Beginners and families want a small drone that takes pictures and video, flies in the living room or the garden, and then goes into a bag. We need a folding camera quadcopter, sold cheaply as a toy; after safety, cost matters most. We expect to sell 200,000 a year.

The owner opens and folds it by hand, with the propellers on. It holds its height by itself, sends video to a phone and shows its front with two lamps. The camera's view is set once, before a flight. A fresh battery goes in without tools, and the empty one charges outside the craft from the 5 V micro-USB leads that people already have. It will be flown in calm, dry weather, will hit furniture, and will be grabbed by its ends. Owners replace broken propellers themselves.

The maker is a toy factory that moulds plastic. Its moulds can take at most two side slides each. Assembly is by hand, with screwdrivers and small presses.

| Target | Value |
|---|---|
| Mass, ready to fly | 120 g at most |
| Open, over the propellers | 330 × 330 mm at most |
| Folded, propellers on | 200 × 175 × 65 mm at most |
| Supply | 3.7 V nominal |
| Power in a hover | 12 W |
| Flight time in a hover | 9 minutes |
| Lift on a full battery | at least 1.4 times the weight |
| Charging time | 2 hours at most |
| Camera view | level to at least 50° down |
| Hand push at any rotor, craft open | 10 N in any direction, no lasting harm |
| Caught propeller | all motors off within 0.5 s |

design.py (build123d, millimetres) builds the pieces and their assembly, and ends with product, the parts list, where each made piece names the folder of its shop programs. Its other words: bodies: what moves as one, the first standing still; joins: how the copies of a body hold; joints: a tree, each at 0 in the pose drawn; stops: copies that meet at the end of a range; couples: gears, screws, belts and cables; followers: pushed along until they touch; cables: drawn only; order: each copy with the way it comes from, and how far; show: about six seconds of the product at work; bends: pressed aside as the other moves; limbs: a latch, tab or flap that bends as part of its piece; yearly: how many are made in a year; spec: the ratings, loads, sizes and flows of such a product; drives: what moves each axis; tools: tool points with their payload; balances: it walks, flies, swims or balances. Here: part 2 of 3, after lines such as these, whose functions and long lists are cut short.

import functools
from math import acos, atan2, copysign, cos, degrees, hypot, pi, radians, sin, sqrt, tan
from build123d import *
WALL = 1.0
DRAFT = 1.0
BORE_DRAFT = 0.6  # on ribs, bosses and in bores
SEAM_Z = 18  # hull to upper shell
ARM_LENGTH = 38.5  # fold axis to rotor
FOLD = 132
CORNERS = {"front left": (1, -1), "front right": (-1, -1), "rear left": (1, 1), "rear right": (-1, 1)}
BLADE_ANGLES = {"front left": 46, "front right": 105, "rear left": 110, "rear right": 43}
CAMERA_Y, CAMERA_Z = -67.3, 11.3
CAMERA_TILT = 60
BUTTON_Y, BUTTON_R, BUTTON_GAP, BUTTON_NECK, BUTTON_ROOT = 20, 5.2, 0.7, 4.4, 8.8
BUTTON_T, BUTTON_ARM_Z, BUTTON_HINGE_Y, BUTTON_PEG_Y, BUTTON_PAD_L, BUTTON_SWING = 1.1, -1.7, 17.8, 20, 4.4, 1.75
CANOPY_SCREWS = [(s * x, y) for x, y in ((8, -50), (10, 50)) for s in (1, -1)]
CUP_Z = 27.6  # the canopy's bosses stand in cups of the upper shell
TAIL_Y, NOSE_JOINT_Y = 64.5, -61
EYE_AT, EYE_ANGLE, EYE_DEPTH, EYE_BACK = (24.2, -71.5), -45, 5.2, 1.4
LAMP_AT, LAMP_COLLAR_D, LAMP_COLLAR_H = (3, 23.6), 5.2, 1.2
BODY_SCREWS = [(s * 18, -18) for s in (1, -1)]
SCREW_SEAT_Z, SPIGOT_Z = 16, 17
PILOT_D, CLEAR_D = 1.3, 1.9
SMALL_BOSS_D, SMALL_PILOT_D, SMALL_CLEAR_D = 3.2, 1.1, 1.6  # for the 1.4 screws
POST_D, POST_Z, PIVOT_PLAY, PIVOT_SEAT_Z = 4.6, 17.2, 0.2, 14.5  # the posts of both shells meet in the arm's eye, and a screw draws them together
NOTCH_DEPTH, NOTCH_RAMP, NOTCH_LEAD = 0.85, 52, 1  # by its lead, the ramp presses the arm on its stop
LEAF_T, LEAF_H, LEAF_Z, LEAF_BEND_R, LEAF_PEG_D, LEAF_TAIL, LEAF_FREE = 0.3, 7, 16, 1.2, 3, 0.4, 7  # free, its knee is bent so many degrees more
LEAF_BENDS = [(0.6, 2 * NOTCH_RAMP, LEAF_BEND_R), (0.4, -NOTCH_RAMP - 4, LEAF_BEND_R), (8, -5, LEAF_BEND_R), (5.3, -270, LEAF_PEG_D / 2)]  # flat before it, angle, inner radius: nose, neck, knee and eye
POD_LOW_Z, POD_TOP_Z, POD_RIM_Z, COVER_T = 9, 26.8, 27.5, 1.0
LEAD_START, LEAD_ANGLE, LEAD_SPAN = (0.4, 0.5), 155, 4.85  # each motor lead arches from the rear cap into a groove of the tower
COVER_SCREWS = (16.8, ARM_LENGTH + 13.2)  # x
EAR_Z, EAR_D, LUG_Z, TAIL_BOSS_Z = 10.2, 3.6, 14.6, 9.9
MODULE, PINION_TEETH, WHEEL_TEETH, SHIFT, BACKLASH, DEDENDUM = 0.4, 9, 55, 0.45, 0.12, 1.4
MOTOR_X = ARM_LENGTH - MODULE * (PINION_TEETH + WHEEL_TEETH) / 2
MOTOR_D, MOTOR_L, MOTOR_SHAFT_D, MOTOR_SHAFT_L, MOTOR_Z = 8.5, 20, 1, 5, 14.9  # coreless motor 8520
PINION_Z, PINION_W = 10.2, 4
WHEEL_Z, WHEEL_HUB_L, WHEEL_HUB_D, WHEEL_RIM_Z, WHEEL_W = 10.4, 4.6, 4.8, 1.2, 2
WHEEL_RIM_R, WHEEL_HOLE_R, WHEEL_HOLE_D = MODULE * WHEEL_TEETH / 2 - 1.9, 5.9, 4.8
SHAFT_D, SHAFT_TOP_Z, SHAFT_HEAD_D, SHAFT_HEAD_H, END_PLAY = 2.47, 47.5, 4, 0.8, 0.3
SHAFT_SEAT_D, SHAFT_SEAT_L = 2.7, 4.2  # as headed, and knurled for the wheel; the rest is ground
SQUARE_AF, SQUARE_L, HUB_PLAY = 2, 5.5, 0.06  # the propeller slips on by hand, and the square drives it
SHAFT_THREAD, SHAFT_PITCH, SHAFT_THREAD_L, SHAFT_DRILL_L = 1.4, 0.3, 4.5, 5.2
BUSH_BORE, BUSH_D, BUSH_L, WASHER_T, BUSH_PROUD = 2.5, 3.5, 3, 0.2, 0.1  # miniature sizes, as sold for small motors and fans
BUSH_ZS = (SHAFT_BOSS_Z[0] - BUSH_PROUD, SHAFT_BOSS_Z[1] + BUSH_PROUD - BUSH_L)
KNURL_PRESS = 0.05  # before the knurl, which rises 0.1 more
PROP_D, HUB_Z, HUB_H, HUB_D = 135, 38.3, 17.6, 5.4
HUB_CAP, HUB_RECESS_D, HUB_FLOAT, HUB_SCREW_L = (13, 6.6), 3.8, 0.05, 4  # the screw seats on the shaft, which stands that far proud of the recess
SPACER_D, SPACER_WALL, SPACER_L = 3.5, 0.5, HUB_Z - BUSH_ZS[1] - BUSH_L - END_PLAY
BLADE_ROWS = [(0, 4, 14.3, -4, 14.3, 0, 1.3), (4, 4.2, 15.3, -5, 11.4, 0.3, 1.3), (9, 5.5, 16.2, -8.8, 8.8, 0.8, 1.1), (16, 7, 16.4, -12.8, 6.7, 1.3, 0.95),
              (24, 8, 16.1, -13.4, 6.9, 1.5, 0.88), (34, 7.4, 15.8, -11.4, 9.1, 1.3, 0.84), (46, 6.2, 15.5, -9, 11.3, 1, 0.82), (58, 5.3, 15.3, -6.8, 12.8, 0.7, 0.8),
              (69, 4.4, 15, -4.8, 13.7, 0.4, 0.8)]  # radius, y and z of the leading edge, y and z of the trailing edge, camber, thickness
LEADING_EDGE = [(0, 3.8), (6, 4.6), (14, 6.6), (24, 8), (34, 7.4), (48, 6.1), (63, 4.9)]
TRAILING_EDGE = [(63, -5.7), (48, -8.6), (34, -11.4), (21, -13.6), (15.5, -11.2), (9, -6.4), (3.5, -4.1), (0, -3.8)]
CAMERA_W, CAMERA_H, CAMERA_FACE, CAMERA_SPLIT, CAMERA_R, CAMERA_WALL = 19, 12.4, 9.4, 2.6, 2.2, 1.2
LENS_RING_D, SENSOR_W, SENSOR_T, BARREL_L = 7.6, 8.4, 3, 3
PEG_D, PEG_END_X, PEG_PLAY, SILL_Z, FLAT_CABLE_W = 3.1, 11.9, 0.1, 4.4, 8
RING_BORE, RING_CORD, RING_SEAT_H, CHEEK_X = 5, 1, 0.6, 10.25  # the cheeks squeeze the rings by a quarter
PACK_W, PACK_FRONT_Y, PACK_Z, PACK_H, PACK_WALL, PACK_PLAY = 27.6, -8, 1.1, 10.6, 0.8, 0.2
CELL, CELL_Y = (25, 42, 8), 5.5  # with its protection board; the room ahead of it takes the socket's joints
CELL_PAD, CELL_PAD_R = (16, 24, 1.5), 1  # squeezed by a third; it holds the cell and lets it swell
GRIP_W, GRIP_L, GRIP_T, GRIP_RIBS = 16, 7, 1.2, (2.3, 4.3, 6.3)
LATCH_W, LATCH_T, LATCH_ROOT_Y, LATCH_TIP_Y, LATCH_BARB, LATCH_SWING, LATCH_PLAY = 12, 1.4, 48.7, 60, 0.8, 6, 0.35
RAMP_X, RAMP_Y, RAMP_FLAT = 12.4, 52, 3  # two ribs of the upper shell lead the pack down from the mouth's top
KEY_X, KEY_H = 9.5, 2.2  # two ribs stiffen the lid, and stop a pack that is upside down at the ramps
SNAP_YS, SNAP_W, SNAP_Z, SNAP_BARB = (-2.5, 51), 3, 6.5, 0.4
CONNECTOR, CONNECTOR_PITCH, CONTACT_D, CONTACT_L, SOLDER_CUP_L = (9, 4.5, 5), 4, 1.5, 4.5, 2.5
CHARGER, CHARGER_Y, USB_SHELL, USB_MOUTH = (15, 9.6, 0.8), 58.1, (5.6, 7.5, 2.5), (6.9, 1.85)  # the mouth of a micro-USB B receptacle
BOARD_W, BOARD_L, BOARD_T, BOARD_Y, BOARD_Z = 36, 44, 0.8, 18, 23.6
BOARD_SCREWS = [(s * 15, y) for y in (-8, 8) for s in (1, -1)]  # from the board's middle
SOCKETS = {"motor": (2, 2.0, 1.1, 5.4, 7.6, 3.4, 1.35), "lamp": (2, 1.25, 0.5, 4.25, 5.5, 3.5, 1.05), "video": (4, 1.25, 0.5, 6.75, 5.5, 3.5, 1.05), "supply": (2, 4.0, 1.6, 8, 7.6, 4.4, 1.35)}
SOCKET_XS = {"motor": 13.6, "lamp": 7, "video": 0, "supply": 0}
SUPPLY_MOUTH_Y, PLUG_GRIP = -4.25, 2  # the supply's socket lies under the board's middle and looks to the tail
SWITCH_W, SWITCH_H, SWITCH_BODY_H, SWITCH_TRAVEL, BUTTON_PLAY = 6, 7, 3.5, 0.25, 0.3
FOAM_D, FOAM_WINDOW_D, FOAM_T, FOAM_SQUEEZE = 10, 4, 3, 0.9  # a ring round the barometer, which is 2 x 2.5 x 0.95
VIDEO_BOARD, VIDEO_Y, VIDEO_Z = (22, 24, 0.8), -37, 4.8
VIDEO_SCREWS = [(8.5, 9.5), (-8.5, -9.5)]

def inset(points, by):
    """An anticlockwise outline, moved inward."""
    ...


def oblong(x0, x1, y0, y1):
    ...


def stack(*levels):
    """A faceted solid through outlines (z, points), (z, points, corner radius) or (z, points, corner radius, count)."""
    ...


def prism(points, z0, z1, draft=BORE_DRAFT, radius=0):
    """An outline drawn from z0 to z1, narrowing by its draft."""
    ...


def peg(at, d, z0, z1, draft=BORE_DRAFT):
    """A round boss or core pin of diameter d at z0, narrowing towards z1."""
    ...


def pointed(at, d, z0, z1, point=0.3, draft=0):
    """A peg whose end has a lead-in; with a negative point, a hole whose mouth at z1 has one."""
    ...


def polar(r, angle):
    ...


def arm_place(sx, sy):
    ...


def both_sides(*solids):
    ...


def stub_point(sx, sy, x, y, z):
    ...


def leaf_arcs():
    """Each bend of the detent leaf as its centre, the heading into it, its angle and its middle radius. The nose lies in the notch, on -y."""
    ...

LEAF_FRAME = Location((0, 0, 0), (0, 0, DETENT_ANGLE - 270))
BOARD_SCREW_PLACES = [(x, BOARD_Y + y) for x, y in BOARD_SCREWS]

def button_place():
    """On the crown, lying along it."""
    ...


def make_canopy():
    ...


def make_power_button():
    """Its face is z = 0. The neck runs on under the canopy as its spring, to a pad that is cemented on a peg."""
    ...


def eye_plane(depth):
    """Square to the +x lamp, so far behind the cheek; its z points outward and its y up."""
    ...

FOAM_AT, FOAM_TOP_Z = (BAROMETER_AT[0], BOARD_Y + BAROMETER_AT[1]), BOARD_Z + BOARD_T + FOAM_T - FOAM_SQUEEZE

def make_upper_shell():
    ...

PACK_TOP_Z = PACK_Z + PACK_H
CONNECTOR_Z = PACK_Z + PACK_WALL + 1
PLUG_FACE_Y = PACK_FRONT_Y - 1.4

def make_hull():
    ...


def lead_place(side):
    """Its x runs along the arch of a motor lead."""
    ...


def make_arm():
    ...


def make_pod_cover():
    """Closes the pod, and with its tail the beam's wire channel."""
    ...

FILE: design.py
def make_detent_leaf():
    """A steel strip, drawn as it sits: its eye on a peg, its knee on the fulcrum, its nose in a notch. It is turned over for the other hand.
    It rocks on the fulcrum. Pressed back 1.1, it bears 6 N in a notch and 10 N between them (1000 MPa); that holds 37 mN m without friction and 90 with it, against a rotor's 25 at most."""
    with BuildPart() as leaf:
        with BuildSketch():
            with BuildLine():
                ends = []
                for off in (LEAF_T / 2, -LEAF_T / 2):
                    points = [[centre + Vector(polar(r - off * copysign(1, angle), heading + share * angle - copysign(90, angle))) for share in (0, 0.5, 1)] for centre, heading, angle, r in leaf_arcs()]
                    start = points[0][0] - Vector(polar(LEAF_BENDS[0][0], 180 - NOTCH_RAMP))
                    for before, arc in zip([start, *[arc[2] for arc in points]], points):
                        Line(before, arc[0])
                        ThreePointArc(*arc)
                    _, heading, angle, _ = leaf_arcs()[-1]
                    tail = Line(points[-1][2], points[-1][2] + Vector(polar(LEAF_TAIL, heading + angle)))
                    ends.append((start, tail @ 1))
                for pair in zip(*ends):
                    Line(*pair)
            make_face()
        extrude(amount=LEAF_H / 2, both=True)
    return leaf.part


# ================================================================ rotor drive
def gear_outline(teeth, shift, addendum, thinner):
    """Involute teeth of 20 degrees, the first on +x."""
    alpha, pitch = radians(20), MODULE * teeth / 2
    base, root, tip = pitch * cos(alpha), pitch + MODULE * (shift - DEDENDUM), pitch + MODULE * (shift + addendum)
    involute = lambda a: tan(a) - a
    half = lambda r: degrees((MODULE * (pi / 2 + 2 * shift * tan(alpha)) - thinner) / (2 * pitch) + involute(alpha) - involute(acos(min(base / r, 1))))
    start, edges = max(base, root), []
    for k in range(teeth):
        at = lambda r, side, tooth=k: polar(r, 360 * tooth / teeth + side * half(r))
        for side in (-1, 1):
            edges.append(Edge.make_three_point_arc(at(start, side), at((start + tip) / 2, side), at(tip, side)))
            if root < base:
                edges.append(Edge.make_line(at(root, side), at(base, side)))
        edges += [Edge.make_line(at(tip, -1), at(tip, 1)), Edge.make_line(at(root, 1), at(root, -1, k + 1))]
    face = Face(Wire(edges))
    return face if face.normal_at().Z > 0 else -face


def make_pinion():
    with BuildPart() as pinion:
        extrude(gear_outline(PINION_TEETH, SHIFT, 0.85, 0), PINION_W)
        add(pointed((0, 0), MOTOR_SHAFT_D - 0.01, 0, PINION_W, -0.15), mode=Mode.SUBTRACT)  # it is gripped by the motor shaft's knurl, which isn't drawn
    return pinion.part


def make_main_gear():
    with BuildPart() as gear:
        extrude(gear_outline(WHEEL_TEETH, -SHIFT, 1, BACKLASH).moved(Location((0, 0, WHEEL_RIM_Z))), WHEEL_W)
        add([peg((0, 0), 2 * WHEEL_RIM_R, WHEEL_RIM_Z + WHEEL_W / 2 + s * 0.5, WHEEL_RIM_Z + WHEEL_W / 2 + s * 2, -5) for s in (1, -1)], mode=Mode.SUBTRACT)
        add(peg((0, 0), WHEEL_HUB_D, 0, WHEEL_HUB_L, 0))
        with PolarLocations(WHEEL_HOLE_R, 6):
            Hole(WHEEL_HOLE_D / 2)
        add(pointed((0, 0), SHAFT_SEAT_D - KNURL_PRESS, WHEEL_HUB_L, 0, -0.3), mode=Mode.SUBTRACT)
    return gear.part


SHAFT_L = SHAFT_TOP_Z - WHEEL_Z


def shaft_profile(d=SHAFT_D):
    """Half its section, with a journal of d."""
    head, seat = SHAFT_HEAD_D / 2, SHAFT_SEAT_D / 2
    step = [(seat, SHAFT_SEAT_L), (d / 2, SHAFT_SEAT_L)] if d < SHAFT_SEAT_D else []
    return [(0, -SHAFT_HEAD_H), (head - 0.3, -SHAFT_HEAD_H), (head, 0.3 - SHAFT_HEAD_H), (head, 0), (seat, 0), *step, (d / 2, SHAFT_L - 0.3 - (d - SHAFT_D)), (SHAFT_D / 2 - 0.15, SHAFT_L), (0, SHAFT_L)]


def outside_square(across, z0, z1):
    """What lies outside a square of that width."""
    return peg((0, 0), 2 * SHAFT_D, z0, z1, 0).cut(prism(oblong(-across / 2, across / 2, -across / 2, across / 2), z0, z1, 0))


def make_rotor_shaft():
    """Hardened and ground. A knurl drives it from the wheel and its square drives the propeller; z = 0 is the face of its head."""
    with BuildPart() as shaft:
        with BuildSketch(Plane.XZ):
            Polygon(*shaft_profile(), align=None)
        revolve(axis=Axis.Z)
        add(outside_square(SQUARE_AF, SHAFT_L - SQUARE_L, SHAFT_L), mode=Mode.SUBTRACT)
        add([peg((0, 0), SHAFT_THREAD, SHAFT_L, SHAFT_L - SHAFT_THREAD_L, 0), pointed((0, 0), SHAFT_THREAD - SHAFT_PITCH, SHAFT_L, SHAFT_L - SHAFT_DRILL_L - 0.3, 0.3)], mode=Mode.SUBTRACT)
    return shaft.part


def ring(bore, d, length):
    with BuildPart() as part:
        add(peg((0, 0), d, 0, length, 0))
        Hole(bore / 2)
    return part.part


def make_bush():
    return ring(BUSH_BORE, BUSH_D, BUSH_L)


def make_thrust_washer():
    return ring(BUSH_BORE + 0.1, 4.5, WASHER_T)


def make_spacer():
    """A push on the propeller goes through it into the upper bush."""
    return ring(SPACER_D - 2 * SPACER_WALL, SPACER_D, SPACER_L)


def make_motor_can():
    """Shaft down: the front face lies on z = 0."""
    with BuildPart() as can:
        add(peg((0, 0), MOTOR_D, 0, MOTOR_L, 0))
        fillet(can.edges().sort_by(Axis.Z)[0], 0.4)
        add(peg((0, 0), 3, 0, -0.5, 0))
        add([peg((0, 0), MOTOR_D - 1, MOTOR_L - 0.4, MOTOR_L, 0), peg((0, 0), MOTOR_SHAFT_D + 0.06, -0.5, MOTOR_L - 2, 0)], mode=Mode.SUBTRACT)
    return can.part


def make_motor_shaft():
    with BuildPart() as shaft:
        add(pointed((0, 0), MOTOR_SHAFT_D, MOTOR_L - 2.1, -MOTOR_SHAFT_L, 0.1))
    return shaft.part


# ================================================================ propellers
def blade_sheet(upper=0.5, lower=-0.5):
    """The twisted, cambered sheet of both blades, between two shares of its thickness; lower=None takes all that lies under it."""
    sections = []
    for way, (r, y0, z0, y1, z1, camber, t) in [*[(-1, row) for row in BLADE_ROWS[:0:-1]], *[(1, row) for row in BLADE_ROWS]]:
        rise = t * hypot(1, (z0 - z1) / (y0 - y1))
        shares = [-0.2, 0.15, 0.5, 0.85, 1.2][::way]
        line = lambda k: [Vector(way * r, way * (y1 + (y0 - y1) * s), z1 + (z0 - z1) * s + 4 * camber * s * (1 - s) + k * rise * (1.05 - 0.7 * (s - 0.5) ** 2)) for s in shares]
        top = line(upper)
        bottom = line(lower) if lower is not None else [Vector(p.X, p.Y, -5) for p in top]
        curves = [Edge.make_spline(points, parameters=[0, 1, 2, 3, 4]) for points in (top, bottom[::-1])]
        sections.append(Wire([curves[0], Edge.make_line(top[-1], bottom[-1]), curves[1], Edge.make_line(bottom[0], top[0])]))
    return Solid.make_loft(sections)


@functools.cache
def make_propeller_ccw():
    seat = SHAFT_TOP_Z - HUB_Z
    with BuildPart() as cap:
        add(Solid.make_loft([Wire.make_ellipse(HUB_CAP[0] / 2 - by, HUB_CAP[1] / 2 - by, Plane.XY.offset(z)) for z, by in ((7, -0.2), (HUB_H, 0.15))], ruled=True))
        fillet(cap.edges().sort_by(Axis.Z)[-1], 0.6)
        add(blade_sheet(0, None), mode=Mode.SUBTRACT)
    with BuildPart() as propeller:
        with BuildSketch():
            with BuildLine():
                for way in (1, -1):
                    lead, trail = [[(way * x, way * y) for x, y in edge] for edge in (LEADING_EDGE, TRAILING_EDGE)]
                    front, back = Spline(*lead), Spline(*trail)
                    Spline(front @ 1, (way * PROP_D / 2, way * -0.5), back @ 0, tangents=(front % 1, back % 0))
            make_face()
        extrude(amount=HUB_H + 5)
        add(blade_sheet(), mode=Mode.INTERSECT)
        add([cap.part, peg((0, 0), HUB_D - 0.3, 0, HUB_H - 1, -BORE_DRAFT)])
        bore = pointed((0, 0), SHAFT_D + HUB_PLAY, seat, 0, -0.3)
        add(bore.cut(outside_square(SQUARE_AF + HUB_PLAY, seat - SQUARE_L, seat)), mode=Mode.SUBTRACT)
        add(peg((0, 0), HUB_RECESS_D, HUB_H, seat - HUB_FLOAT, DRAFT), mode=Mode.SUBTRACT)
    return propeller.part


def make_propeller_cw():
    with BuildPart() as propeller:
        add(make_propeller_ccw().mirror(Plane.XZ))
    return propeller.part


# ================================================================ camera
AHEAD = Plane.XZ.location  # z points out of the nose, y up


def camera_level(ahead, by):
    return ahead, inset(oblong(-CAMERA_W / 2, CAMERA_W / 2, -CAMERA_H / 2, CAMERA_H / 2), by), max(CAMERA_R - by, 0.4)


def make_camera_front():
    with BuildPart() as front:
        add(stack(camera_level(CAMERA_SPLIT, 0), camera_level(CAMERA_FACE - 1.2, 0.06), camera_level(CAMERA_FACE, 1.2)).moved(AHEAD))
        add(stack(camera_level(CAMERA_SPLIT, CAMERA_WALL), camera_level(CAMERA_FACE - 1.7, CAMERA_WALL + 0.06), camera_level(CAMERA_FACE - CAMERA_WALL, 1.8)).moved(AHEAD), mode=Mode.SUBTRACT)
        seat = CAMERA_FACE - BARREL_L - 0.1
        add([s.moved(AHEAD) for s in both_sides(prism(oblong(3.9, SENSOR_W / 2 + CAMERA_WALL + 0.05, -2.5, 2.5), CAMERA_FACE - 0.5, seat - 1.5))])  # the sensor's seats
        add(prism(oblong(-SENSOR_W / 2 - 0.05, SENSOR_W / 2 + 0.05, -3, 3), seat, seat - 2, 0).moved(AHEAD), mode=Mode.SUBTRACT)
        add(peg((0, 0), LENS_RING_D, seat, CAMERA_FACE + 1, 0).moved(AHEAD), mode=Mode.SUBTRACT)
    return front.part


def camera_back_body(wall=0):
    with BuildPart() as body:
        add(stack(camera_level(-CAMERA_H / 2, wall + 0.1), camera_level(0, wall), camera_level(CAMERA_SPLIT + 2 * bool(wall), wall - 0.06 * bool(wall))).moved(AHEAD))
        with BuildSketch(Plane.YZ):
            Circle(CAMERA_H / 2 - wall - 0.05)
            Rectangle(CAMERA_FACE, CAMERA_H + 2, align=(Align.MAX, Align.CENTER))
        extrude(amount=CAMERA_W, both=True, mode=Mode.INTERSECT)
    return body.part


def make_camera_back():
    sensor_back = CAMERA_FACE - BARREL_L - 0.1 - SENSOR_T
    bars = [prism(oblong(-x, x, -y, y), -CAMERA_H, CAMERA_FACE, BORE_DRAFT) for x, y in ((CAMERA_W, 1.6), (1.6, CAMERA_H))]
    with BuildPart() as back:
        add(camera_back_body())
        add(stack(camera_level(CAMERA_SPLIT, CAMERA_WALL + 0.05), camera_level(CAMERA_SPLIT + 0.6, CAMERA_WALL + 0.15)).moved(AHEAD))  # spigot
        add(camera_back_body(CAMERA_WALL + WALL + 0.1), mode=Mode.SUBTRACT)
        add(camera_back_body(CAMERA_WALL).cut(*[bar.moved(AHEAD) for bar in bars]), mode=Mode.SUBTRACT)  # four ribs are left, which carry the spigot's lugs
        add([prism(oblong(-1.5, 1.5, s * 2.8, s * 4.2), sensor_back, -3.6, -BORE_DRAFT).moved(AHEAD) for s in (1, -1)])  # these press the sensor home
        add(prism(oblong(-FLAT_CABLE_W / 2 - 0.3, FLAT_CABLE_W / 2 + 0.3, -0.6, 0.6), -3, -CAMERA_H, -DRAFT).moved(AHEAD), mode=Mode.SUBTRACT)  # slot for the flat cable
        add(both_sides(*[pointed((0, 0), d, CAMERA_W / 2 - 0.5, end, point).moved(Plane.YZ.location) for d, end, point in ((PEG_D, PEG_END_X, 0.3), (RING_BORE + 0.1, CAMERA_W / 2 + RING_SEAT_H, 0.1))]))
    return back.part


def make_camera_module():
    face = CAMERA_FACE - 0.1
    with BuildPart() as module:
        add(prism(oblong(-SENSOR_W / 2, SENSOR_W / 2, -SENSOR_W / 2, SENSOR_W / 2), face - BARREL_L - SENSOR_T, face - BARREL_L, 0).moved(AHEAD))
        add(pointed((0, 0), LENS_RING_D - 0.8, face - BARREL_L, face, 0.3).moved(AHEAD))
        add(pointed((0, 0), 2.2, face - 1.2, face, -0.6).moved(AHEAD), mode=Mode.SUBTRACT)
    return module.part


def make_camera_lens():
    face = CAMERA_FACE - 0.1
    with BuildPart() as lens:
        add(peg((0, 0), 2.2, face - 1.2, face - 0.2, 0).moved(AHEAD))
        fillet(lens.edges().sort_by(Axis.Y)[0], 0.7)
    return lens.part


def make_friction_ring():
    with BuildPart() as o_ring:
        Torus((RING_BORE + RING_CORD) / 2, RING_CORD / 2)
    return o_ring.part


# ================================================================ battery pack
LID_Z = PACK_TOP_Z - PACK_WALL
CAP_Y = TAIL_Y - 1.1  # the tray's rear wall rises to close the hull's mouth
SOCKET_FACE_Y = PACK_FRONT_Y + PACK_WALL + 0.1
CHARGER_X, CHARGER_Z = PACK_W / 2 - PACK_WALL - 0.1 - CHARGER[0] / 2, LID_Z - 0.05 - USB_SHELL[2] - CHARGER[2]
CHARGER_LAMP = (-1.5, 1.5)  # from its board's middle


def tray_room(wall=PACK_WALL):
    return prism(inset(oblong(-PACK_W / 2, PACK_W / 2, PACK_FRONT_Y, CAP_Y + PACK_WALL), wall), LID_Z, PACK_Z + wall)


def tray_notch():
    """The plug's contacts enter here."""
    return prism(oblong(1.2 - CONNECTOR[0] / 2, CONNECTOR[0] / 2 - 1.2, PACK_FRONT_Y - 1, SOCKET_FACE_Y + 1), CONNECTOR_Z + 1, LID_Z + 1, -BORE_DRAFT)


def usb_notch():
    """The pack is charged through its side, and so only out of the craft."""
    half = USB_SHELL[1] / 2 + 0.1
    return prism(oblong(PACK_W / 2 - PACK_WALL - 0.5, PACK_W / 2 + 1, CHARGER_Y - half, CHARGER_Y + half), CHARGER_Z + CHARGER[2] - 0.1, LID_Z + 1, -BORE_DRAFT)


def snap_windows():
    """In the +x wall of the tray."""
    return [prism(oblong(PACK_W / 2 - PACK_WALL - 0.3, PACK_W / 2 + 2, y - SNAP_W / 2 - 0.2, y + SNAP_W / 2 + 0.2), SNAP_Z - 1.8, SNAP_Z + 0.05, 0) for y in SNAP_YS]


def snap_reliefs():
    """The notches in the lid's edges, through which the mould forms its barbs."""
    return both_sides(*[prism(oblong(PACK_W / 2 - PACK_WALL - 0.1, PACK_W / 2 + 1, y - SNAP_W / 2 - 0.3, y + SNAP_W / 2 + 0.3), SNAP_Z, PACK_TOP_Z + 1, -BORE_DRAFT) for y in SNAP_YS])


def make_battery_tray():
    socket_x, socket_back = CONNECTOR[0] / 2, SOCKET_FACE_Y + CONNECTOR[1]
    floor, side, charger_end = PACK_Z + 0.5, PACK_W / 2 - 0.5, CHARGER_X - CHARGER[0] / 2
    with BuildPart() as tray:
        add(prism(oblong(-PACK_W / 2, PACK_W / 2, PACK_FRONT_Y, TAIL_Y), LID_Z, PACK_Z, BORE_DRAFT, 1))
        add(prism(oblong(-PACK_W / 2, PACK_W / 2, CAP_Y, TAIL_Y), LID_Z, SEAM_Z - PACK_PLAY, BORE_DRAFT, 0.5))
        # the grip, ribbed on both faces
        add(prism(oblong(-GRIP_W / 2, GRIP_W / 2, CAP_Y + 0.1, TAIL_Y + GRIP_L), LID_Z, LID_Z - GRIP_T, 0, 1))
        add([prism(oblong(1 - GRIP_W / 2, GRIP_W / 2 - 1, TAIL_Y + y - 0.45, TAIL_Y + y + 0.45), z, z + way * 0.4, 15) for y in GRIP_RIBS for z, way in ((LID_Z, 1), (LID_Z - GRIP_T, -1))])
        add(tray_room(), mode=Mode.SUBTRACT)
        add(both_sides(prism(oblong(socket_x - 1, socket_x + 1.1, PACK_FRONT_Y + 0.5, socket_back + 1), floor, CONNECTOR_Z + CONNECTOR[2] - 1)))
        add(prism(oblong(-socket_x, socket_x, SOCKET_FACE_Y, socket_back), CONNECTOR_Z, LID_Z, -BORE_DRAFT), mode=Mode.SUBTRACT)
        add([tray_notch(), usb_notch(), *both_sides(*snap_windows())], mode=Mode.SUBTRACT)
        # the cell's end stops; the rear one is the root of the latch
        add([*both_sides(prism(oblong(side - 4, side, CELL_Y - PACK_WALL - 0.1, CELL_Y - 0.1), floor, PACK_Z + 5.5)), prism(oblong(-side, side, CELL_Y + CELL[1] + 0.1, LATCH_ROOT_Y), floor, PACK_Z + 5.5)])
        add(prism(oblong(-LATCH_W / 2 - 0.5, LATCH_W / 2 + 0.5, LATCH_ROOT_Y - 0.5, LATCH_TIP_Y + 0.5), floor, PACK_Z + LATCH_T, 0))
        with BuildSketch(Plane.XY):  # the slit frees the latch
            Polygon(*oblong(-LATCH_W / 2 - 1, LATCH_W / 2 + 1, LATCH_ROOT_Y + 0.1, LATCH_TIP_Y + 1), align=None)
            Polygon(*oblong(-LATCH_W / 2, LATCH_W / 2, LATCH_ROOT_Y + 0.1, LATCH_TIP_Y), align=None, mode=Mode.SUBTRACT)
        extrude(amount=PACK_Z + 2, mode=Mode.SUBTRACT)
        with BuildSketch(Plane.YZ):
            Polygon((LATCH_TIP_Y - 4, PACK_Z), (LATCH_TIP_Y - 1.5, PACK_Z - LATCH_BARB), (LATCH_TIP_Y, PACK_Z - LATCH_BARB), (LATCH_TIP_Y, PACK_Z), align=None)
        extrude(amount=LATCH_W / 2, both=True)
        # the charger lies on three ribs, with a stop behind it
        add([prism(oblong(LATCH_W / 2 + 2, side, CHARGER_Y - 3.5, CHARGER_Y - 2.5), floor, CHARGER_Z), prism(oblong(side - 4, side - 3, LATCH_TIP_Y + 1.3, CAP_Y + 0.5), floor, CHARGER_Z),
             prism(oblong(charger_end - 0.5, charger_end + 1, LATCH_TIP_Y + 1.4, CAP_Y + 0.5), floor, CHARGER_Z), prism(oblong(charger_end - 1.1, charger_end, LATCH_TIP_Y + 1.3, CAP_Y + 0.5), floor, CHARGER_Z + 1.5)])
    return tray.part


def make_battery_lid():
    edge, inner, charger_end = oblong(-PACK_W / 2, PACK_W / 2, PACK_FRONT_Y, CAP_Y - 0.1), PACK_W / 2 - PACK_WALL - 0.05, CHARGER_X - CHARGER[0] / 2
    hook = [(LID_Z, -1, SNAP_BARB + 0.06, 0.06), (SNAP_Z - 0.4, -0.9, SNAP_BARB, 0), (SNAP_Z - 1.6, -0.87, -0.15, -0.02)]  # z, its back and its front from the tray's wall, more width
    with BuildPart() as lid:
        add(prism(edge, LID_Z, PACK_TOP_Z, 15, 1))
        add(both_sides(*[stack(*[(z, oblong(inner + back, inner + front, y - SNAP_W / 2 - more, y + SNAP_W / 2 + more)) for z, back, front, more in hook]) for y in SNAP_YS]))
        add(snap_reliefs(), mode=Mode.SUBTRACT)
        add(both_sides(stack(*[(z, oblong(KEY_X - w, KEY_X + w, PACK_FRONT_Y + by, RAMP_Y - by)) for z, w, by in ((PACK_TOP_Z, 0.45, 0.5), (PACK_TOP_Z + KEY_H, 0.4, 2))])))
        add(prism(oblong(-3, 3, SOCKET_FACE_Y + 1.5, SOCKET_FACE_Y + 2.5), LID_Z, CONNECTOR_Z + CONNECTOR[2] + 0.05))  # keeps the socket down
        add(prism(oblong(charger_end + 0.3, charger_end + 1.2, CHARGER_Y + 2.5, CHARGER_Y + 4.5), LID_Z, CHARGER_Z + CHARGER[2] + 0.05))  # keeps the charger down
        add(peg((charger_end - 1.25, LATCH_TIP_Y - 1.5), 2.4, LID_Z, PACK_Z + LATCH_T + 1.3, DRAFT))  # backs the charger, and keeps the latch from being pushed too far
        with Locations((CHARGER_X + CHARGER_LAMP[0], CHARGER_Y + CHARGER_LAMP[1], 0)):  # the charging lamp shows here
            Hole(0.75)
    return lid.part


def make_charger():
    """Its receptacle looks to +x."""
    length, _, t = CHARGER
    mouth = length / 2 + PACK_WALL
    with BuildPart() as charger:
        Box(*CHARGER, align=(Align.CENTER, Align.CENTER, Align.MIN))
        for at, size in (((mouth - USB_SHELL[0] / 2, 0), USB_SHELL), ((-4.5, -0.5), (3, 3, 0.9)), (CHARGER_LAMP, (0.8, 1.6, 0.6))):  # receptacle, chip, lamp
            with Locations((*at, t)):
                Box(*size, align=(Align.CENTER, Align.CENTER, Align.MIN))
        with Locations((mouth, 0, t + USB_SHELL[2] / 2)):
            Box(3.5, *USB_MOUTH, align=(Align.MAX, Align.CENTER, Align.CENTER), mode=Mode.SUBTRACT)
            with Locations((-0.8, 0, 0.3)):
                Box(3, 5, 0.6, align=(Align.MAX, Align.CENTER, Align.CENTER))
    return charger.part


def make_cell():
    with BuildPart() as cell:
        Box(*CELL, align=(Align.CENTER, Align.MIN, Align.MIN))
        fillet(cell.edges().filter_by(Axis.Y), 2)
        chamfer(cell.faces().filter_by(Axis.Y).edges(), 0.4)
    return cell.part


def contact_plane():
    return Plane((0, 0, CONNECTOR[2] / 2), x_dir=(1, 0, 0), z_dir=(0, 1, 0)).location


def solder_cups(y0, y1):
    return [peg((s * CONNECTOR_PITCH / 2, 0), 1.8, y0, y1, 0).moved(contact_plane()) for s in (1, -1)]


def make_battery_socket():
    """Its face lies on y = 0. The two contacts differ in size, which keys it."""
    with BuildPart() as socket:
        Box(*CONNECTOR, align=(Align.CENTER, Align.MIN, Align.MIN))
        add([pointed((s * CONNECTOR_PITCH / 2, 0), CONTACT_D + 0.15 * s + 0.04, 3.5, 0, -0.25).moved(contact_plane()) for s in (1, -1)], mode=Mode.SUBTRACT)
        add(solder_cups(CONNECTOR[1], CONNECTOR[1] + SOLDER_CUP_L))
    return socket.part


def make_battery_plug():
    with BuildPart() as plug:
        Box(*CONNECTOR, align=(Align.CENTER, Align.MAX, Align.MIN))
        add([pointed((s * CONNECTOR_PITCH / 2, 0), CONTACT_D + 0.15 * s, 0, CONTACT_L + 0.8, 0.3).moved(contact_plane()) for s in (1, -1)])
        add(solder_cups(-CONNECTOR[1], -CONNECTOR[1] - SOLDER_CUP_L))
    return plug.part


# ================================================================ electrics
def socket_pins(kind):
    poles, pitch = SOCKETS[kind][:2]
    return [(k - (poles - 1) / 2) * pitch for k in range(poles)]


def socket_mouth(kind):
    """How far a socket's mouth stands from the board's middle, the way it looks."""
    return SUPPLY_MOUTH_Y if kind == "supply" else BOARD_L / 2


def socket_row(kind):
    """The same for its pins."""
    length, _, behind = SOCKETS[kind][4:]
    return socket_mouth(kind) - length + behind


def pole_x(kind, x, end, sign):
    """Where the plus (1) or minus (-1) pin of a power socket lies: the same way round in each, so that the keyed plugs are wired alike."""
    return x + sign * end * SOCKETS[kind][1] / 2


SOCKET_PLACES = {"motor": [(sx * SOCKET_XS["motor"], sy) for sx, sy in CORNERS.values()], "lamp": [(s * SOCKET_XS["lamp"], -1) for s in (1, -1)],
                 "video": [(SOCKET_XS["video"], -1)], "supply": [(SOCKET_XS["supply"], 1)]}


def make_flight_board():
    with BuildPart() as board:
        with BuildSketch():
            RectangleRounded(BOARD_W, BOARD_L, 1)
            with Locations(*BOARD_SCREWS):
                Circle(CLEAR_D / 2, mode=Mode.SUBTRACT)
            for kind, places in SOCKET_PLACES.items():
                with Locations(*[(x + pin, end * socket_row(kind)) for x, end in places for pin in socket_pins(kind)]):
                    Circle(SOCKETS[kind][2] / 2, mode=Mode.SUBTRACT)
        extrude(amount=BOARD_T)
    return board.part


def plug_nose(kind, play):
    """The part of a plug that enters its socket, with its key; the mouth lies on y = 0 and looks to +y."""
    width, length, height = SOCKETS[kind][3:6]
    return [prism(oblong(-width / 2 + 0.5 + play, width / 2 - 0.5 - play, -0.62 * length, 0), -0.5 - play, -height + 0.6 + play, 0),
            prism(oblong(-0.6 + play, 0.6 - play, -0.5 * length, 0), -height + 1, -height, 0)]


def make_socket(kind):
    _, _, hole, width, length, height, behind = SOCKETS[kind]
    with BuildPart() as socket:
        Box(width, length, height, align=(Align.CENTER, Align.MAX, Align.MAX))
        add(plug_nose(kind, 0), mode=Mode.SUBTRACT)
        add([peg((x, behind - length), hole - 0.15, 0, BOARD_T + 1, 0) for x in socket_pins(kind)])
    return socket.part


def make_plug(kind):
    width, _, height = SOCKETS[kind][3:6]
    with BuildPart() as plug:
        add([*plug_nose(kind, -0.015), prism(oblong(-width / 2 + 0.1, width / 2 - 0.1, 0, PLUG_GRIP), -0.3, -height + 0.1, 0)])
    return plug.part

def make_switch_body():
    with BuildPart() as body:
        Box(SWITCH_W, SWITCH_W, SWITCH_BODY_H, align=(Align.CENTER, Align.CENTER, Align.MIN))
        with GridLocations(7.4, 4.5, 2, 2):
            Box(1.6, 0.7, 0.3, align=(Align.CENTER, Align.CENTER, Align.MIN))
        add(peg((0, 0), 3.6, SWITCH_BODY_H, SWITCH_BODY_H - 0.8 - SWITCH_TRAVEL, 0), mode=Mode.SUBTRACT)
    return body.part


def make_switch_button():
    with BuildPart() as button:
        add(pointed((0, 0), 3.5, SWITCH_BODY_H - 0.8, SWITCH_H, 0.15))
    return button.part


def make_barometer_foam():
    """It sticks to the board only. The air's pressure reaches the sensor in its window through the open cells of its wall."""
    return ring(FOAM_WINDOW_D, FOAM_D, FOAM_T)


def make_cell_pad():
    with BuildPart() as pad:
        with BuildSketch():
            RectangleRounded(*CELL_PAD[:2], CELL_PAD_R)
        extrude(amount=CELL_PAD[2])
    return pad.part


def make_video_board():
    width, length, t = VIDEO_BOARD
    with BuildPart() as board:
        Box(width, length, t, align=(Align.CENTER, Align.CENTER, Align.MIN))
        with Locations(*VIDEO_SCREWS):
            Hole(SMALL_CLEAR_D / 2)
        for at, size in (((-2, 0), (11, 11, 1.6)), ((7, -2), (4, 5, 1)), ((0, -length / 2 + 2), (FLAT_CABLE_W + 4, 3.6, 1.4)), ((-6, length / 2 - 2), (7, 3.6, 2.4))):  # radio, memory, two sockets
            with Locations((*at, t)):
                Box(*size, align=(Align.CENTER, Align.CENTER, Align.MIN))
    return board.part


def make_lamp():
    with BuildPart() as lamp:
        add([peg((0, 0), 3.8, 0, 1, 0), peg((0, 0), 3, 1, 3.7, 0), *[prism(oblong(s * 1, s * 1.5, -0.25, 0.25), 0, -4, 0) for s in (1, -1)]])
        with Locations((0, 0, 3.7)):
            Sphere(1.5, arc_size1=0, align=(Align.CENTER, Align.CENTER, Align.MIN))
    return lamp.part


def make_screw(d, length, head_d, head_h, point):
    """Pan head with a cross recess."""
    with BuildPart() as screw:
        add(peg((0, 0), head_d, 0, head_h, 0))
        fillet(screw.edges().sort_by(Axis.Z)[-1], 0.5 * head_h)
        with BuildSketch(Plane.XZ):
            Polygon((0, 0), (0, -length), (max(d / 2 - point, 0.15), -length), (d / 2, point - length), (d / 2, 0), align=None)
        revolve(axis=Axis.Z)
        with Locations((0, 0, head_h)):
            Box(0.55 * head_d, 0.13 * head_d, head_h, mode=Mode.SUBTRACT)
            Box(0.13 * head_d, 0.55 * head_d, head_h, mode=Mode.SUBTRACT)
    return screw.part


def make_tapping_screw(d, length):
    return make_screw(d, length, round(1.9 * d, 1), 0.83 * d, 0.8 * d)


# ================================================================ places
def on_arms(x, z, turn=(0, 0, 0), only=CORNERS):
    return [arm_place(*CORNERS[name]) * Location((x, 0, z), turn) for name in only]


def rotor_place(name, z):
    return Location(stub_point(*CORNERS[name], ARM_LENGTH, 0, z), (0, 0, BLADE_ANGLES[name]))


def socket_places(kind):
    return [Location((x, BOARD_Y + end * socket_mouth(kind), BOARD_Z), (0, 0, 90 - 90 * end)) for x, end in SOCKET_PLACES[kind]]


def lamp_place(side):
    seat = eye_plane(EYE_DEPTH + EYE_BACK + 1.02)
    at, out = seat.from_local_coords((*LAMP_AT, 0)), seat.z_dir
    return Plane((side * at.X, at.Y, at.Z), x_dir=(0, 0, 1), z_dir=(side * out.X, out.Y, 0)).location


CW, CCW = ("front left", "rear right"), ("front right", "rear left")  # propellers, seen from above; their motors turn the other way
UP = (180, 0, 0)  # a screw that is driven from below
CAMERA = Location((0, CAMERA_Y, CAMERA_Z))
SWITCH = Location((0, BUTTON_Y, BOARD_Z + BOARD_T))

if __name__ == "__main__":
    arm, cover, leaf, bush, washer = make_arm(), make_pod_cover(), make_detent_leaf(), make_bush(), make_thrust_washer()
    can, spindle, pinion, gear, shaft = make_motor_can(), make_motor_shaft(), make_pinion(), make_main_gear(), make_rotor_shaft()
    cw, ccw, spacer, lamp, o_ring = make_propeller_cw(), make_propeller_ccw(), make_spacer(), make_lamp(), make_friction_ring()
    sockets, plugs = {kind: make_socket(kind) for kind in SOCKETS}, {kind: make_plug(kind) for kind in SOCKETS}
    long_screw, short_screw, small_screw, beam_screw = make_tapping_screw(1.7, 6), make_tapping_screw(1.7, 5), make_tapping_screw(1.4, 4), make_tapping_screw(1.4, 10)
    pivot_screw, hub_screw = make_tapping_screw(1.7, 8), make_screw(SHAFT_THREAD, HUB_SCREW_L, 3, 1, 0.2)
    assembly = Compound(children=[
        Location() * make_hull(),  # Hull-1
        Location() * make_upper_shell(),  # Upper shell-1
        Location() * make_canopy(),  # Canopy-1
        button_place() * make_power_button(),  # Power button-1
        *[place * arm for place in on_arms(0, 0)],  # Arm
        *[place * cover for place in on_arms(0, 0)],  # Pod cover
        *[arm_place(sx, sy) * Location((0, 0, LEAF_Z + LEAF_H / 2), (180 * (sx * sy > 0), 0, 0)) * LEAF_FRAME * leaf for sx, sy in CORNERS.values()],  # Detent leaf
        *[place * bush for z in BUSH_ZS for place in on_arms(ARM_LENGTH, z)],  # Bush
        *[place * can for place in on_arms(MOTOR_X, MOTOR_Z, only=CW)],  # Motor A can
        *[place * spindle for place in on_arms(MOTOR_X, MOTOR_Z, only=CW)],  # Motor A shaft
        *[place * can for place in on_arms(MOTOR_X, MOTOR_Z, only=CCW)],  # Motor B can
        *[place * spindle for place in on_arms(MOTOR_X, MOTOR_Z, only=CCW)],  # Motor B shaft
        *[place * pinion for place in on_arms(MOTOR_X, PINION_Z)],  # Pinion
        *[place * gear for place in on_arms(ARM_LENGTH, WHEEL_Z)],  # Main gear
        *[rotor_place(name, WHEEL_Z) * shaft for name in CORNERS],  # Rotor shaft
        *[place * washer for place in on_arms(ARM_LENGTH, WHEEL_Z + WHEEL_HUB_L)],  # Thrust washer
        *[place * spacer for place in on_arms(ARM_LENGTH, HUB_Z - SPACER_L)],  # Spacer
        *[rotor_place(name, HUB_Z) * cw for name in CW],  # Propeller CW
        *[rotor_place(name, HUB_Z) * ccw for name in CCW],  # Propeller CCW
        *[place * hub_screw for place in on_arms(ARM_LENGTH, SHAFT_TOP_Z)],  # Propeller screw
        *[place * beam_screw for place in on_arms(COVER_SCREWS[0], TAIL_BOSS_Z, UP)],  # Beam screw
        *[place * small_screw for place in on_arms(COVER_SCREWS[1], EAR_Z - COVER_T, UP)],  # Cover screw
        CAMERA * make_camera_front(),  # Camera front-1
        CAMERA * make_camera_back(),  # Camera back-1
        CAMERA * make_camera_module(),  # Camera module-1
        CAMERA * make_camera_lens(),  # Camera lens-1
        *[CAMERA * Location((s * (CAMERA_W / 2 + CHEEK_X) / 2, 0, 0), (0, 90, 0)) * o_ring for s in (1, -1)],  # Friction ring
        *[lamp_place(side) * lamp for side in (1, -1)],  # Lamp
        Location((0, BOARD_Y, BOARD_Z)) * make_flight_board(),  # Flight board-1
        SWITCH * make_switch_body(),  # Switch body-1
        SWITCH * make_switch_button(),  # Switch button-1
        Location((*FOAM_AT, BOARD_Z + BOARD_T)) * make_barometer_foam(),  # Barometer foam-1
        *[place * sockets["motor"] for place in socket_places("motor")],  # Motor socket
        *[place * plugs["motor"] for place in socket_places("motor")],  # Motor plug
        *[place * sockets["lamp"] for place in socket_places("lamp")],  # Lamp socket
        *[place * plugs["lamp"] for place in socket_places("lamp")],  # Lamp plug
        *[place * sockets["video"] for place in socket_places("video")],  # Video socket
        *[place * plugs["video"] for place in socket_places("video")],  # Video plug
        *[place * sockets["supply"] for place in socket_places("supply")],  # Supply socket
        *[place * plugs["supply"] for place in socket_places("supply")],  # Supply plug
        Location((0, VIDEO_Y, VIDEO_Z)) * make_video_board(),  # Video board-1
        *[Location((x, VIDEO_Y + y, VIDEO_Z + VIDEO_BOARD[2])) * small_screw for x, y in VIDEO_SCREWS],  # Video screw
        Location((0, PLUG_FACE_Y, CONNECTOR_Z)) * make_battery_plug(),  # Battery plug-1
        Location() * make_battery_tray(),  # Battery tray-1
        Location() * make_battery_lid(),  # Battery lid-1
        Location((0, CELL_Y, PACK_Z + PACK_WALL)) * make_cell(),  # Cell-1
        Location((0, CELL_Y + CELL[1] / 2, PACK_Z + PACK_WALL + CELL[2])) * make_cell_pad(),  # Cell pad-1
        Location((0, SOCKET_FACE_Y, CONNECTOR_Z)) * make_battery_socket(),  # Battery socket-1
        Location((CHARGER_X, CHARGER_Y, CHARGER_Z)) * make_charger(),  # Charger-1
        *[place * pivot_screw for place in on_arms(0, PIVOT_SEAT_Z, UP)],  # Pivot screw
        *[Location((*at, SCREW_SEAT_Z), UP) * long_screw for at in BODY_SCREWS],  # Body screw
        *[Location((*at, CUP_Z - WALL), UP) * short_screw for at in CANOPY_SCREWS],  # Canopy screw
        *[Location((*at, BOARD_Z), UP) * short_screw for at in BOARD_SCREW_PLACES],  # Board screw
    ])


# ================================================================ product
def moulded(folder, material="ABS", finish="#45464b plastic", **more):
    return {"folder": folder, "material": material, "finish": finish, **more}


def bought(name, material, finish, grams, **more):
    return {"bought": name, "material": material, "finish": finish, "grams": grams, **more}


MOTOR = "coreless motor 8.5 x 20, shaft 1 with knurled end, 3.7 V, 46000 rpm, 2.2 A, "
CAMERA_MODULE = "camera module 720p, 8.4 x 8.4, with lens and flat cable"
TACT_SWITCH = "tactile switch 6 x 6 x 7, surface mount, 2.6 N"
PIECES = {
    "Hull": moulded("hull", finish="#3a3b3f plastic"),
    "Upper shell": moulded("upper_shell", finish="#3a3b3f plastic"),
    "Canopy": moulded("canopy", finish="#4c4d53 plastic"),
    "Power button": moulded("power_button", finish="#4c4d53 plastic"),
    "Arm": moulded("arm", finish="#3a3b3f plastic"),
    "Pod cover": moulded("pod_cover", finish="#3a3b3f plastic"),
    "Detent leaf": {"folder": "detent_leaf", "material": "stainless spring steel 301", "finish": "blackened steel", "flexible": True},
    "Pinion": moulded("pinion", "PA6", "white plastic"),
    "Main gear": moulded("main_gear", "acetal (POM)", "black plastic"),
    "Propeller CW": moulded("propeller_cw", "PP", "#56575d plastic"),
    "Propeller CCW": moulded("propeller_ccw", "PP", "#56575d plastic"),
    "Camera front": moulded("camera_front", finish="#3a3b3f plastic"),
    "Camera back": moulded("camera_back", finish="#3a3b3f plastic"),
    "Battery tray": moulded("battery_tray", "PP", "#3a3b3f plastic"),
    "Battery lid": moulded("battery_lid", "PP", "#3a3b3f plastic"),
    "Rotor shaft": {"folder": "rotor_shaft", "material": "bolt steel 23MnB4", "finish": "nickel"},
    "Spacer": {"folder": "spacer", "material": "aluminium 5052-H32", "finish": "aluminium"},
    "Flight board": {"folder": "flight_board", "material": "FR4", "finish": "green"},
    "Barometer foam": {"folder": "barometer_foam", "material": "foam", "finish": "black foam"},
    "Cell pad": {"folder": "cell_pad", "material": "foam", "finish": "black foam"},
    "Bush": bought("sintered bronze bush 2.5 x 3.5 x 3, with silicone oil", "sintered bronze", "bronze", 0.1),
    "Thrust washer": bought("shim washer 2.6 x 4.5 x 0.2, hardened", "spring steel", "steel", 0.02),
    "Motor A can": bought(MOTOR + "red and blue leads", "steel, nickel plated", "nickel", 5.4),
    "Motor A shaft": bought(MOTOR + "red and blue leads", "stainless steel", "steel", 0.18),
    "Motor B can": bought(MOTOR + "black and white leads", "steel, nickel plated", "nickel", 5.4),
    "Motor B shaft": bought(MOTOR + "black and white leads", "stainless steel", "steel", 0.18),
    "Camera module": bought(CAMERA_MODULE, "plastic", "#2c2c30 plastic", 0.5),
    "Camera lens": bought(CAMERA_MODULE, "glass", "clear", 0.01),
    "Friction ring": {"bought": "ORING 5x1"},
    "Lamp": {"bought": "LED 3", "finish": "clear"},
    "Switch body": bought(TACT_SWITCH, "pa6", "black plastic", 0.25),
    "Switch button": bought(TACT_SWITCH, "pom", "grey plastic", 0.06),
    "Motor socket": bought("board socket, side entry, 2 round pins of 1 at 2.0 pitch (BT2.0 type), keyed, 9 A", "pa66 and brass", "white plastic", 0.22),
    "Motor plug": bought("plug, 2 round contacts at 2.0 pitch (BT2.0 type), keyed, 9 A", "pa66 and brass", "white plastic", 0.2),
    "Supply socket": bought("board socket, side entry, 2 round pins of 1.5 at 4.0 pitch, keyed, 15 A", "pa66 and brass", "black plastic", 0.4),
    "Supply plug": bought("plug, 2 round contacts at 4.0 pitch, keyed, 15 A", "pa66 and brass", "black plastic", 0.35),
    "Lamp socket": bought("PicoBlade header 53048-0210, 2 poles, 1 A", "pa66", "white plastic", 0.06),
    "Lamp plug": bought("PicoBlade plug 51021-0200 with crimp contacts, keyed, 1 A", "pa66", "white plastic", 0.04),
    "Video socket": bought("PicoBlade header 53048-0410, 4 poles, 1 A", "pa66", "white plastic", 0.1),
    "Video plug": bought("PicoBlade plug 51021-0400 with crimp contacts, keyed, 1 A", "pa66", "white plastic", 0.07),
    "Video board": bought("WiFi video module 2.4 GHz, 3.7 V 0.8 W, 22 x 24", "FR4", "#14181c plastic", 1.8),
    "Cell": bought("lithium polymer pouch cell 802540, 3.7 V, 650 mAh, 25 C, with 12 A protection board and thermistor", "cell in aluminium foil", "aluminium", 16.5),
    "Charger": bought("lithium cell charger module, micro-USB B, 5 V to 4.2 V, 0.5 A, with lamp and thermistor input, 15 x 9.6", "FR4", "#14181c plastic", 0.5),
    "Battery socket": bought("battery connector socket, 2 poles, keyed, 15 A", "pa66 and brass", "black plastic", 0.4),
    "Battery plug": bought("battery connector plug, 2 poles, keyed, 15 A", "pa66 and brass", "black plastic", 0.5),
    "Pivot screw": {"bought": "TAPPING 1.7x8"},
    "Body screw": {"bought": "TAPPING 1.7x6"},
    "Canopy screw": {"bought": "TAPPING 1.7x5"},
    "Board screw": {"bought": "TAPPING 1.7x5"},
    "Beam screw": {"bought": "TAPPING 1.4x10"},
    "Cover screw": {"bought": "TAPPING 1.4x4"},
    "Video screw": {"bought": "TAPPING 1.4x4"},
    "Propeller screw": bought("pan head screw M1.4 x 4, head 3, cross recess, with nylon locking patch", "steel", "blackened steel", 0.09,
                              threads=[{"male": True, "d": SHAFT_THREAD, "pitch": SHAFT_PITCH, "from": [0, 0, 0], "to": [0, 0, -HUB_SCREW_L]}]),
}

BODIES = {"frame": ["Hull-1"], "camera": ["Camera front-1", "Camera back-1", "Camera module-1", "Camera lens-1", "Friction ring-1", "Friction ring-2"],
          "battery": ["Battery tray-1", "Battery lid-1", "Cell-1", "Cell pad-1", "Battery socket-1", "Charger-1"], "switch": ["Switch button-1"]}
JOINS = [["Power button-1", "Canopy-1", "glue"], ["Camera front-1", "Camera back-1", "glue"], ["Battery plug-1", "Hull-1", "glue"],
         ["Battery lid-1", "Battery tray-1", "snap"],
         ["Switch body-1", "Flight board-1", "solder"], ["Barometer foam-1", "Flight board-1", "glue"], ["Cell pad-1", "Cell-1", "glue"],  # both foams are self-adhesive
         *[[f"Lamp-{n}", "Upper shell-1", "glue"] for n in (1, 2)], *[[f"Friction ring-{n}", "Camera back-1", "press"] for n in (1, 2)]]
SOCKET_COPIES = [f"{kind.capitalize()} socket-{n + 1}" for kind, places in SOCKET_PLACES.items() for n in range(len(places))]
PLUG_COPIES = [name.replace("socket", "plug") for name in SOCKET_COPIES]
JOINS += [[socket, "Flight board-1", "solder"] for socket in SOCKET_COPIES]
JOINS += [[plug, socket, "press"] for plug, socket in zip(PLUG_COPIES, SOCKET_COPIES)]  # the plugs hold by their contacts and friction locks, and pull out by hand
JOINTS = [{"name": "camera tilt", "type": "hinge", "on": "frame", "moves": "camera", "at": [0, CAMERA_Y, CAMERA_Z], "axis": [1, 0, 0], "range": [0, CAMERA_TILT], "holds_by": ["Friction ring-1", "Hull-1"]},
          {"name": "battery", "type": "slide", "on": "frame", "moves": "battery", "at": [0, PACK_FRONT_Y, PACK_Z], "axis": [0, 1, 0], "range": [0, 75], "comes_out": True,
           "after": {"latch": LATCH_SWING}, "holds_by": ["latch", "Hull-1"]},
          {"name": "switch", "type": "slide", "on": "frame", "moves": "switch", "at": [0, BUTTON_Y, BOARD_Z + BOARD_T + SWITCH_H], "axis": [0, 0, -1], "range": [0, SWITCH_TRAVEL]}]
STOPS = [{"joint": "camera tilt", "at": 0, "between": ["Camera front-1", "Upper shell-1"]}, {"joint": "camera tilt", "at": CAMERA_TILT, "between": ["Camera front-1", "Hull-1"]},
         {"joint": "battery", "at": 0, "between": ["Battery tray-1", "Hull-1"]}]
LIMBS = [{"name": "latch", "of": "Battery tray-1", "box": [[-LATCH_W / 2 - 0.4, LATCH_ROOT_Y + 0.1, 0], [LATCH_W / 2 + 0.4, LATCH_TIP_Y + 0.4, PACK_Z + LATCH_T + 0.6]],
          "at": [0, LATCH_ROOT_Y + 0.1, PACK_Z + LATCH_T / 2], "axis": [1, 0, 0], "range": [0, LATCH_SWING]},
         {"name": "button", "of": "Power button-1", "box": [[-BUTTON_R - 1, -BUTTON_R - 1, -6], [BUTTON_R + 1, BUTTON_HINGE_Y - 0.05, 1]],
          "at": list((button_place() * Location((0, BUTTON_HINGE_Y - 0.05, BUTTON_ARM_Z - BUTTON_T / 2))).position), "axis": [1, 0, 0], "range": [0, BUTTON_SWING]}]
DRIVES, COUPLES, BENDS, ARM_GROUPS, CABLES = [], [], [], [], []
GEAR_RATIO = WHEEL_TEETH / PINION_TEETH
ABOVE, BELOW = {"from": [0, 0, 1], "travel": 45}, {"from": [0, 0, -1], "travel": 45}

# Output, as calculated. With 3.7 V at its motor, which a full cell gives under load, each rotor turns 5500 rpm and lifts 0.54 N, together 1.6 times the weight.
# The craft hovers at 4350 rpm. With the cell down to 3.7 V the lift is 1.35 times the weight; at 3.5 V (1.25 times) the controller lands it.
# Electrics. One rail: the cell's 3.7 V (3.0 to 4.2), 6.6 A at full throttle and 9 A at the motors' rating, through its 12 A protection board, the keyed 15 A connector,
# two 20 AWG leads and the keyed 15 A supply plug to the flight board's 10 A fuse. The board's regulator makes 3.0 V, 50 mA, for controller, inertial sensor, barometer and radio.
# Motors, each 1.6 A at full throttle, 2.2 A rated and 5.9 A at its peak: low-side transistors Q1 to Q4 (3.3 x 3.3 power package, over 20 A) with flyback diodes, through the four 9 A motor plugs and a pair of 26 AWG leads each.
# The controller reads a 10 milliohm shunt under each transistor. It ramps the motors so that together they stay under 9 A, and stops all four when one takes over 3 A for 0.2 s (a caught blade).
# Red and white leads are plus. Seen on its shaft, a red and blue motor turns clockwise; hung shaft down and through one mesh, so does its propeller, seen from above.
# Lamps, 15 mA each: Q5, through the two lamp plugs. Video module, 0.2 A and a serial line: Q6 and the video plug; its sensor hangs on the flat cable.
# Held for two seconds, the button tells the controller to cut all six transistors and sleep. There are no brakes, encoders or fans.
# Charging: any 5 V micro-USB lead feeds the pack's own charger, 0.5 A for 90 minutes; three leads join it to the cell's poles and thermistor.
# Leads go in with the parts that they hang on. A motor comes with its plug, which goes up through the arm's keyhole; folding feeds 5 of its leads into the ridge, where they bow.
PLUG_Y = BOARD_L / 2 + PLUG_GRIP
for n, (name, (sx, sy)) in enumerate(CORNERS.items(), 1):
    arm_body, rotor_body, motor_body = f"arm {name}", f"rotor {name}", f"motor {name}"
    kind, hand, k = ("A", "CW", CW.index(name) + 1) if name in CW else ("B", "CCW", CCW.index(name) + 1)
    motor_can, motor_shaft, propeller = f"Motor {kind} can-{k}", f"Motor {kind} shaft-{k}", f"Propeller {hand}-{k}"
    folded = -sx * sy * FOLD
    at = lambda x, y, z: list(stub_point(sx, sy, x, y, z))
    way = lambda x, y, z: [a - b for a, b in zip(at(x, y, z), at(0, 0, 0))]
    BODIES[arm_body] = [f"Arm-{n}", f"Pod cover-{n}", f"Bush-{n}", f"Bush-{n + 4}", motor_can, f"Beam screw-{n}", f"Cover screw-{n}"]
    BODIES[rotor_body] = [f"Rotor shaft-{n}", f"Main gear-{n}", f"Thrust washer-{n}", f"Spacer-{n}", propeller, f"Propeller screw-{n}"]
    BODIES[motor_body] = [motor_shaft, f"Pinion-{n}"]
    JOINS += [[f"Bush-{n}", f"Arm-{n}", "press"], [f"Bush-{n + 4}", f"Arm-{n}", "press"], [motor_can, f"Arm-{n}", "press"], [f"Pinion-{n}", motor_shaft, "press"],
              [f"Main gear-{n}", f"Rotor shaft-{n}", "press"]]
    # before an arm is folded, its neighbours' blades are turned out of its way
    aside = {f"rotor {other}": (0 if ox == sx else 90) - BLADE_ANGLES[other] for other, (ox, oy) in CORNERS.items() if (ox == sx) != (oy == sy)}
    JOINTS += [{"name": f"fold {name}", "type": "hinge", "on": "frame", "moves": arm_body, "at": at(0, 0, SEAM_Z), "axis": [0, 0, 1], "range": sorted((0, folded)),
                "after": aside, "holds_by": [f"Detent leaf-{n}", f"Arm-{n}"]},
               {"name": rotor_body, "type": "hinge", "on": arm_body, "moves": rotor_body, "at": at(ARM_LENGTH, 0, POD_TOP_Z), "axis": [0, 0, 1]},
               {"name": motor_body, "type": "hinge", "on": arm_body, "moves": motor_body, "at": at(MOTOR_X, 0, MOTOR_Z), "axis": [0, 0, 1]}]
    STOPS += [{"joint": f"fold {name}", "at": end, "between": [f"Arm-{n}", "Hull-1"]} for end in (0, folded)]
    COUPLES.append({"follows": motor_body, "drive": rotor_body, "ratio": -GEAR_RATIO, "between": [f"Pinion-{n}", f"Main gear-{n}"]})
    DRIVES.append({"joint": rotor_body, "by": [motor_can, motor_shaft], "rated": 0.0086, "peak": 0.025, "speed": 33000})  # 1.56 and 4.5 mN m at the motor, 90 % through the mesh
    BENDS.append([f"Detent leaf-{n}", f"Arm-{n}"])
    ARM_GROUPS += [{"group": motor_body, "steps": [{"put": [motor_can, motor_shaft]}, {"put": [f"Pinion-{n}"], **BELOW}]},
                   {"group": rotor_body, "steps": [{"put": [f"Rotor shaft-{n}"]}, {"put": [f"Main gear-{n}"], **ABOVE}, {"put": [f"Thrust washer-{n}"], **ABOVE}]},
                   {"group": arm_body, "steps": [{"put": [f"Arm-{n}"]}, {"put": [f"Bush-{n}"], **BELOW}, {"put": [f"Bush-{n + 4}"], **ABOVE}, {"put": [f"@{motor_body}"], **BELOW},
                                                 {"put": [f"@{rotor_body}"], **BELOW}, {"put": [f"Pod cover-{n}"], **BELOW}, {"put": [f"Beam screw-{n}", f"Cover screw-{n}"], **BELOW}]}]
    cap_z, plug_z = MOTOR_Z + MOTOR_L - 0.4, BOARD_Z - SOCKETS["motor"][5] / 2
    for pole, colour in zip((1, -1), ("red", "blue") if kind == "A" else ("white", "black")):
        # over the can's rim, down its groove, round the screw boss, up through the keyhole, round the post and along the ridge
        s = -pole
        arch, level = lambda x, z: tuple((lead_place(s) * Location((x, 0, z))).position), 24.4 - 0.42 * s
        in_arm = [(arch(0, cap_z), (0, 0, 1)), (arch(LEAD_SPAN / 2, cap_z + LEAD_SPAN / 2), (*polar(1, s * LEAD_ANGLE), 0)), (arch(LEAD_SPAN, cap_z), (0, 0, -1)), (arch(LEAD_SPAN, 22.3), (0, 0, -1)),
                  ((19.1, 2.15 * s, 19.7), (-1, 0, 0)), ((15.8, 2.15 * s, 19.6), (-1, 0, 0)), ((8.5, 0.5 * s - 0.3, 18.8), (-1, 0, 0)), ((5.5, 0.45 * s - 0.7, 18.8), (-1, 0, 0)),
                  ((2.95, 0.45 * s - 0.7, level - 2.5), (0, 0, 1))]
        in_stub = [((*polar(2.9, 45 + 8 * s), level), (*polar(1, 135 + 8 * s), 0)), ((-0.5, 2.87, level), (-1, 0, 0)), ((-5, 2.3, level), (-1, -0.15, 0.05)),
                   ((-11.5, 1.6, level + 0.9), (-1, -0.1, 0.15)), ((-18, 0.5 * s, 26.6), (-1, 0, 0))]
        x = pole_x("motor", sx * SOCKET_XS["motor"], sy, pole)
        outer = abs(x) - SOCKET_XS["motor"]
        loop = ([sx * (16.5 + outer * 0.5), -35, 22.5], [-0.4 * sx, 1, -0.1]) if sy < 0 else ([sx * (17.6 - outer * 0.5), 45.8 - outer * 0.5, 21.6], [-sx, 0, -0.2])
        CABLES.append({"d": 0.8, "finish": f"{colour} plastic", "through": [*[[arm_body, at(*p), way(*d)] for p, d in in_arm], *[["frame", at(*p), way(*d)] for p, d in in_stub],
                       ["frame", *loop], ["frame", [x, BOARD_Y + sy * PLUG_Y, plug_z], [0, -sy, 0]]]})
for side in (1, -1):
    for s, colour in ((1, "red"), (-1, "black")):
        leg, back = lamp_place(side) * Location((1.25 * s, 0, -4)), -Plane(lamp_place(side)).z_dir
        CABLES.append({"d": 0.6, "finish": f"{colour} plastic", "through": [["frame", list(leg.position), list(back)], ["frame", [side * 8, -50, 22.5 + 0.5 * s], [-0.3 * side, 1, 0]],
                       ["frame", [side * SOCKET_XS["lamp"] + 0.6 * s, BOARD_Y - PLUG_Y, BOARD_Z - SOCKETS["lamp"][5] / 2], [0, 1, 0]]]})
# The loops of the supply and video leads let the hull be held 80 off the upper shell while their plugs go in or come out.
contact_z, plug_back = CONNECTOR_Z + CONNECTOR[2] / 2, PLUG_FACE_Y - CONNECTOR[1] - SOLDER_CUP_L
supply_y, supply_z = BOARD_Y + SUPPLY_MOUTH_Y + PLUG_GRIP, BOARD_Z - SOCKETS["supply"][5] / 2
for pole, colour in ((1, "red"), (-1, "black")):
    x = pole * CONNECTOR_PITCH / 2
    CABLES += [{"d": 1.4, "finish": f"{colour} plastic", "through": [["frame", [x, plug_back, contact_z], [0, -1, 0]], ["frame", [x, plug_back - 11, 11], [0, -1, 0.1]], ["frame", [x, -40, 11], [0, -1, 0]],
                ["frame", [x, -44.4, 15.4], [0, 0, 1]], ["frame", [x, -40, 19.8], [0, 1, 0]], ["frame", [pole * 10.6, -12, 17.5], [0, 1, 0]], ["frame", [pole * 10.6, supply_y + 2, 18.5], [0, 1, 0.1]],
                ["frame", [pole * 6.3, supply_y + 6.3, 20.4], [-pole, 0, 0.2]], ["frame", [pole_x("supply", *SOCKET_PLACES["supply"][0], pole), supply_y, supply_z], [0, -1, 0]]]},
               {"d": 1.4, "finish": f"{colour} plastic", "through": [["battery", [x, CELL_Y, contact_z], [0, -1, 0]], ["battery", [x, SOCKET_FACE_Y + CONNECTOR[1] + SOLDER_CUP_L, contact_z], [0, -1, 0]]]}]
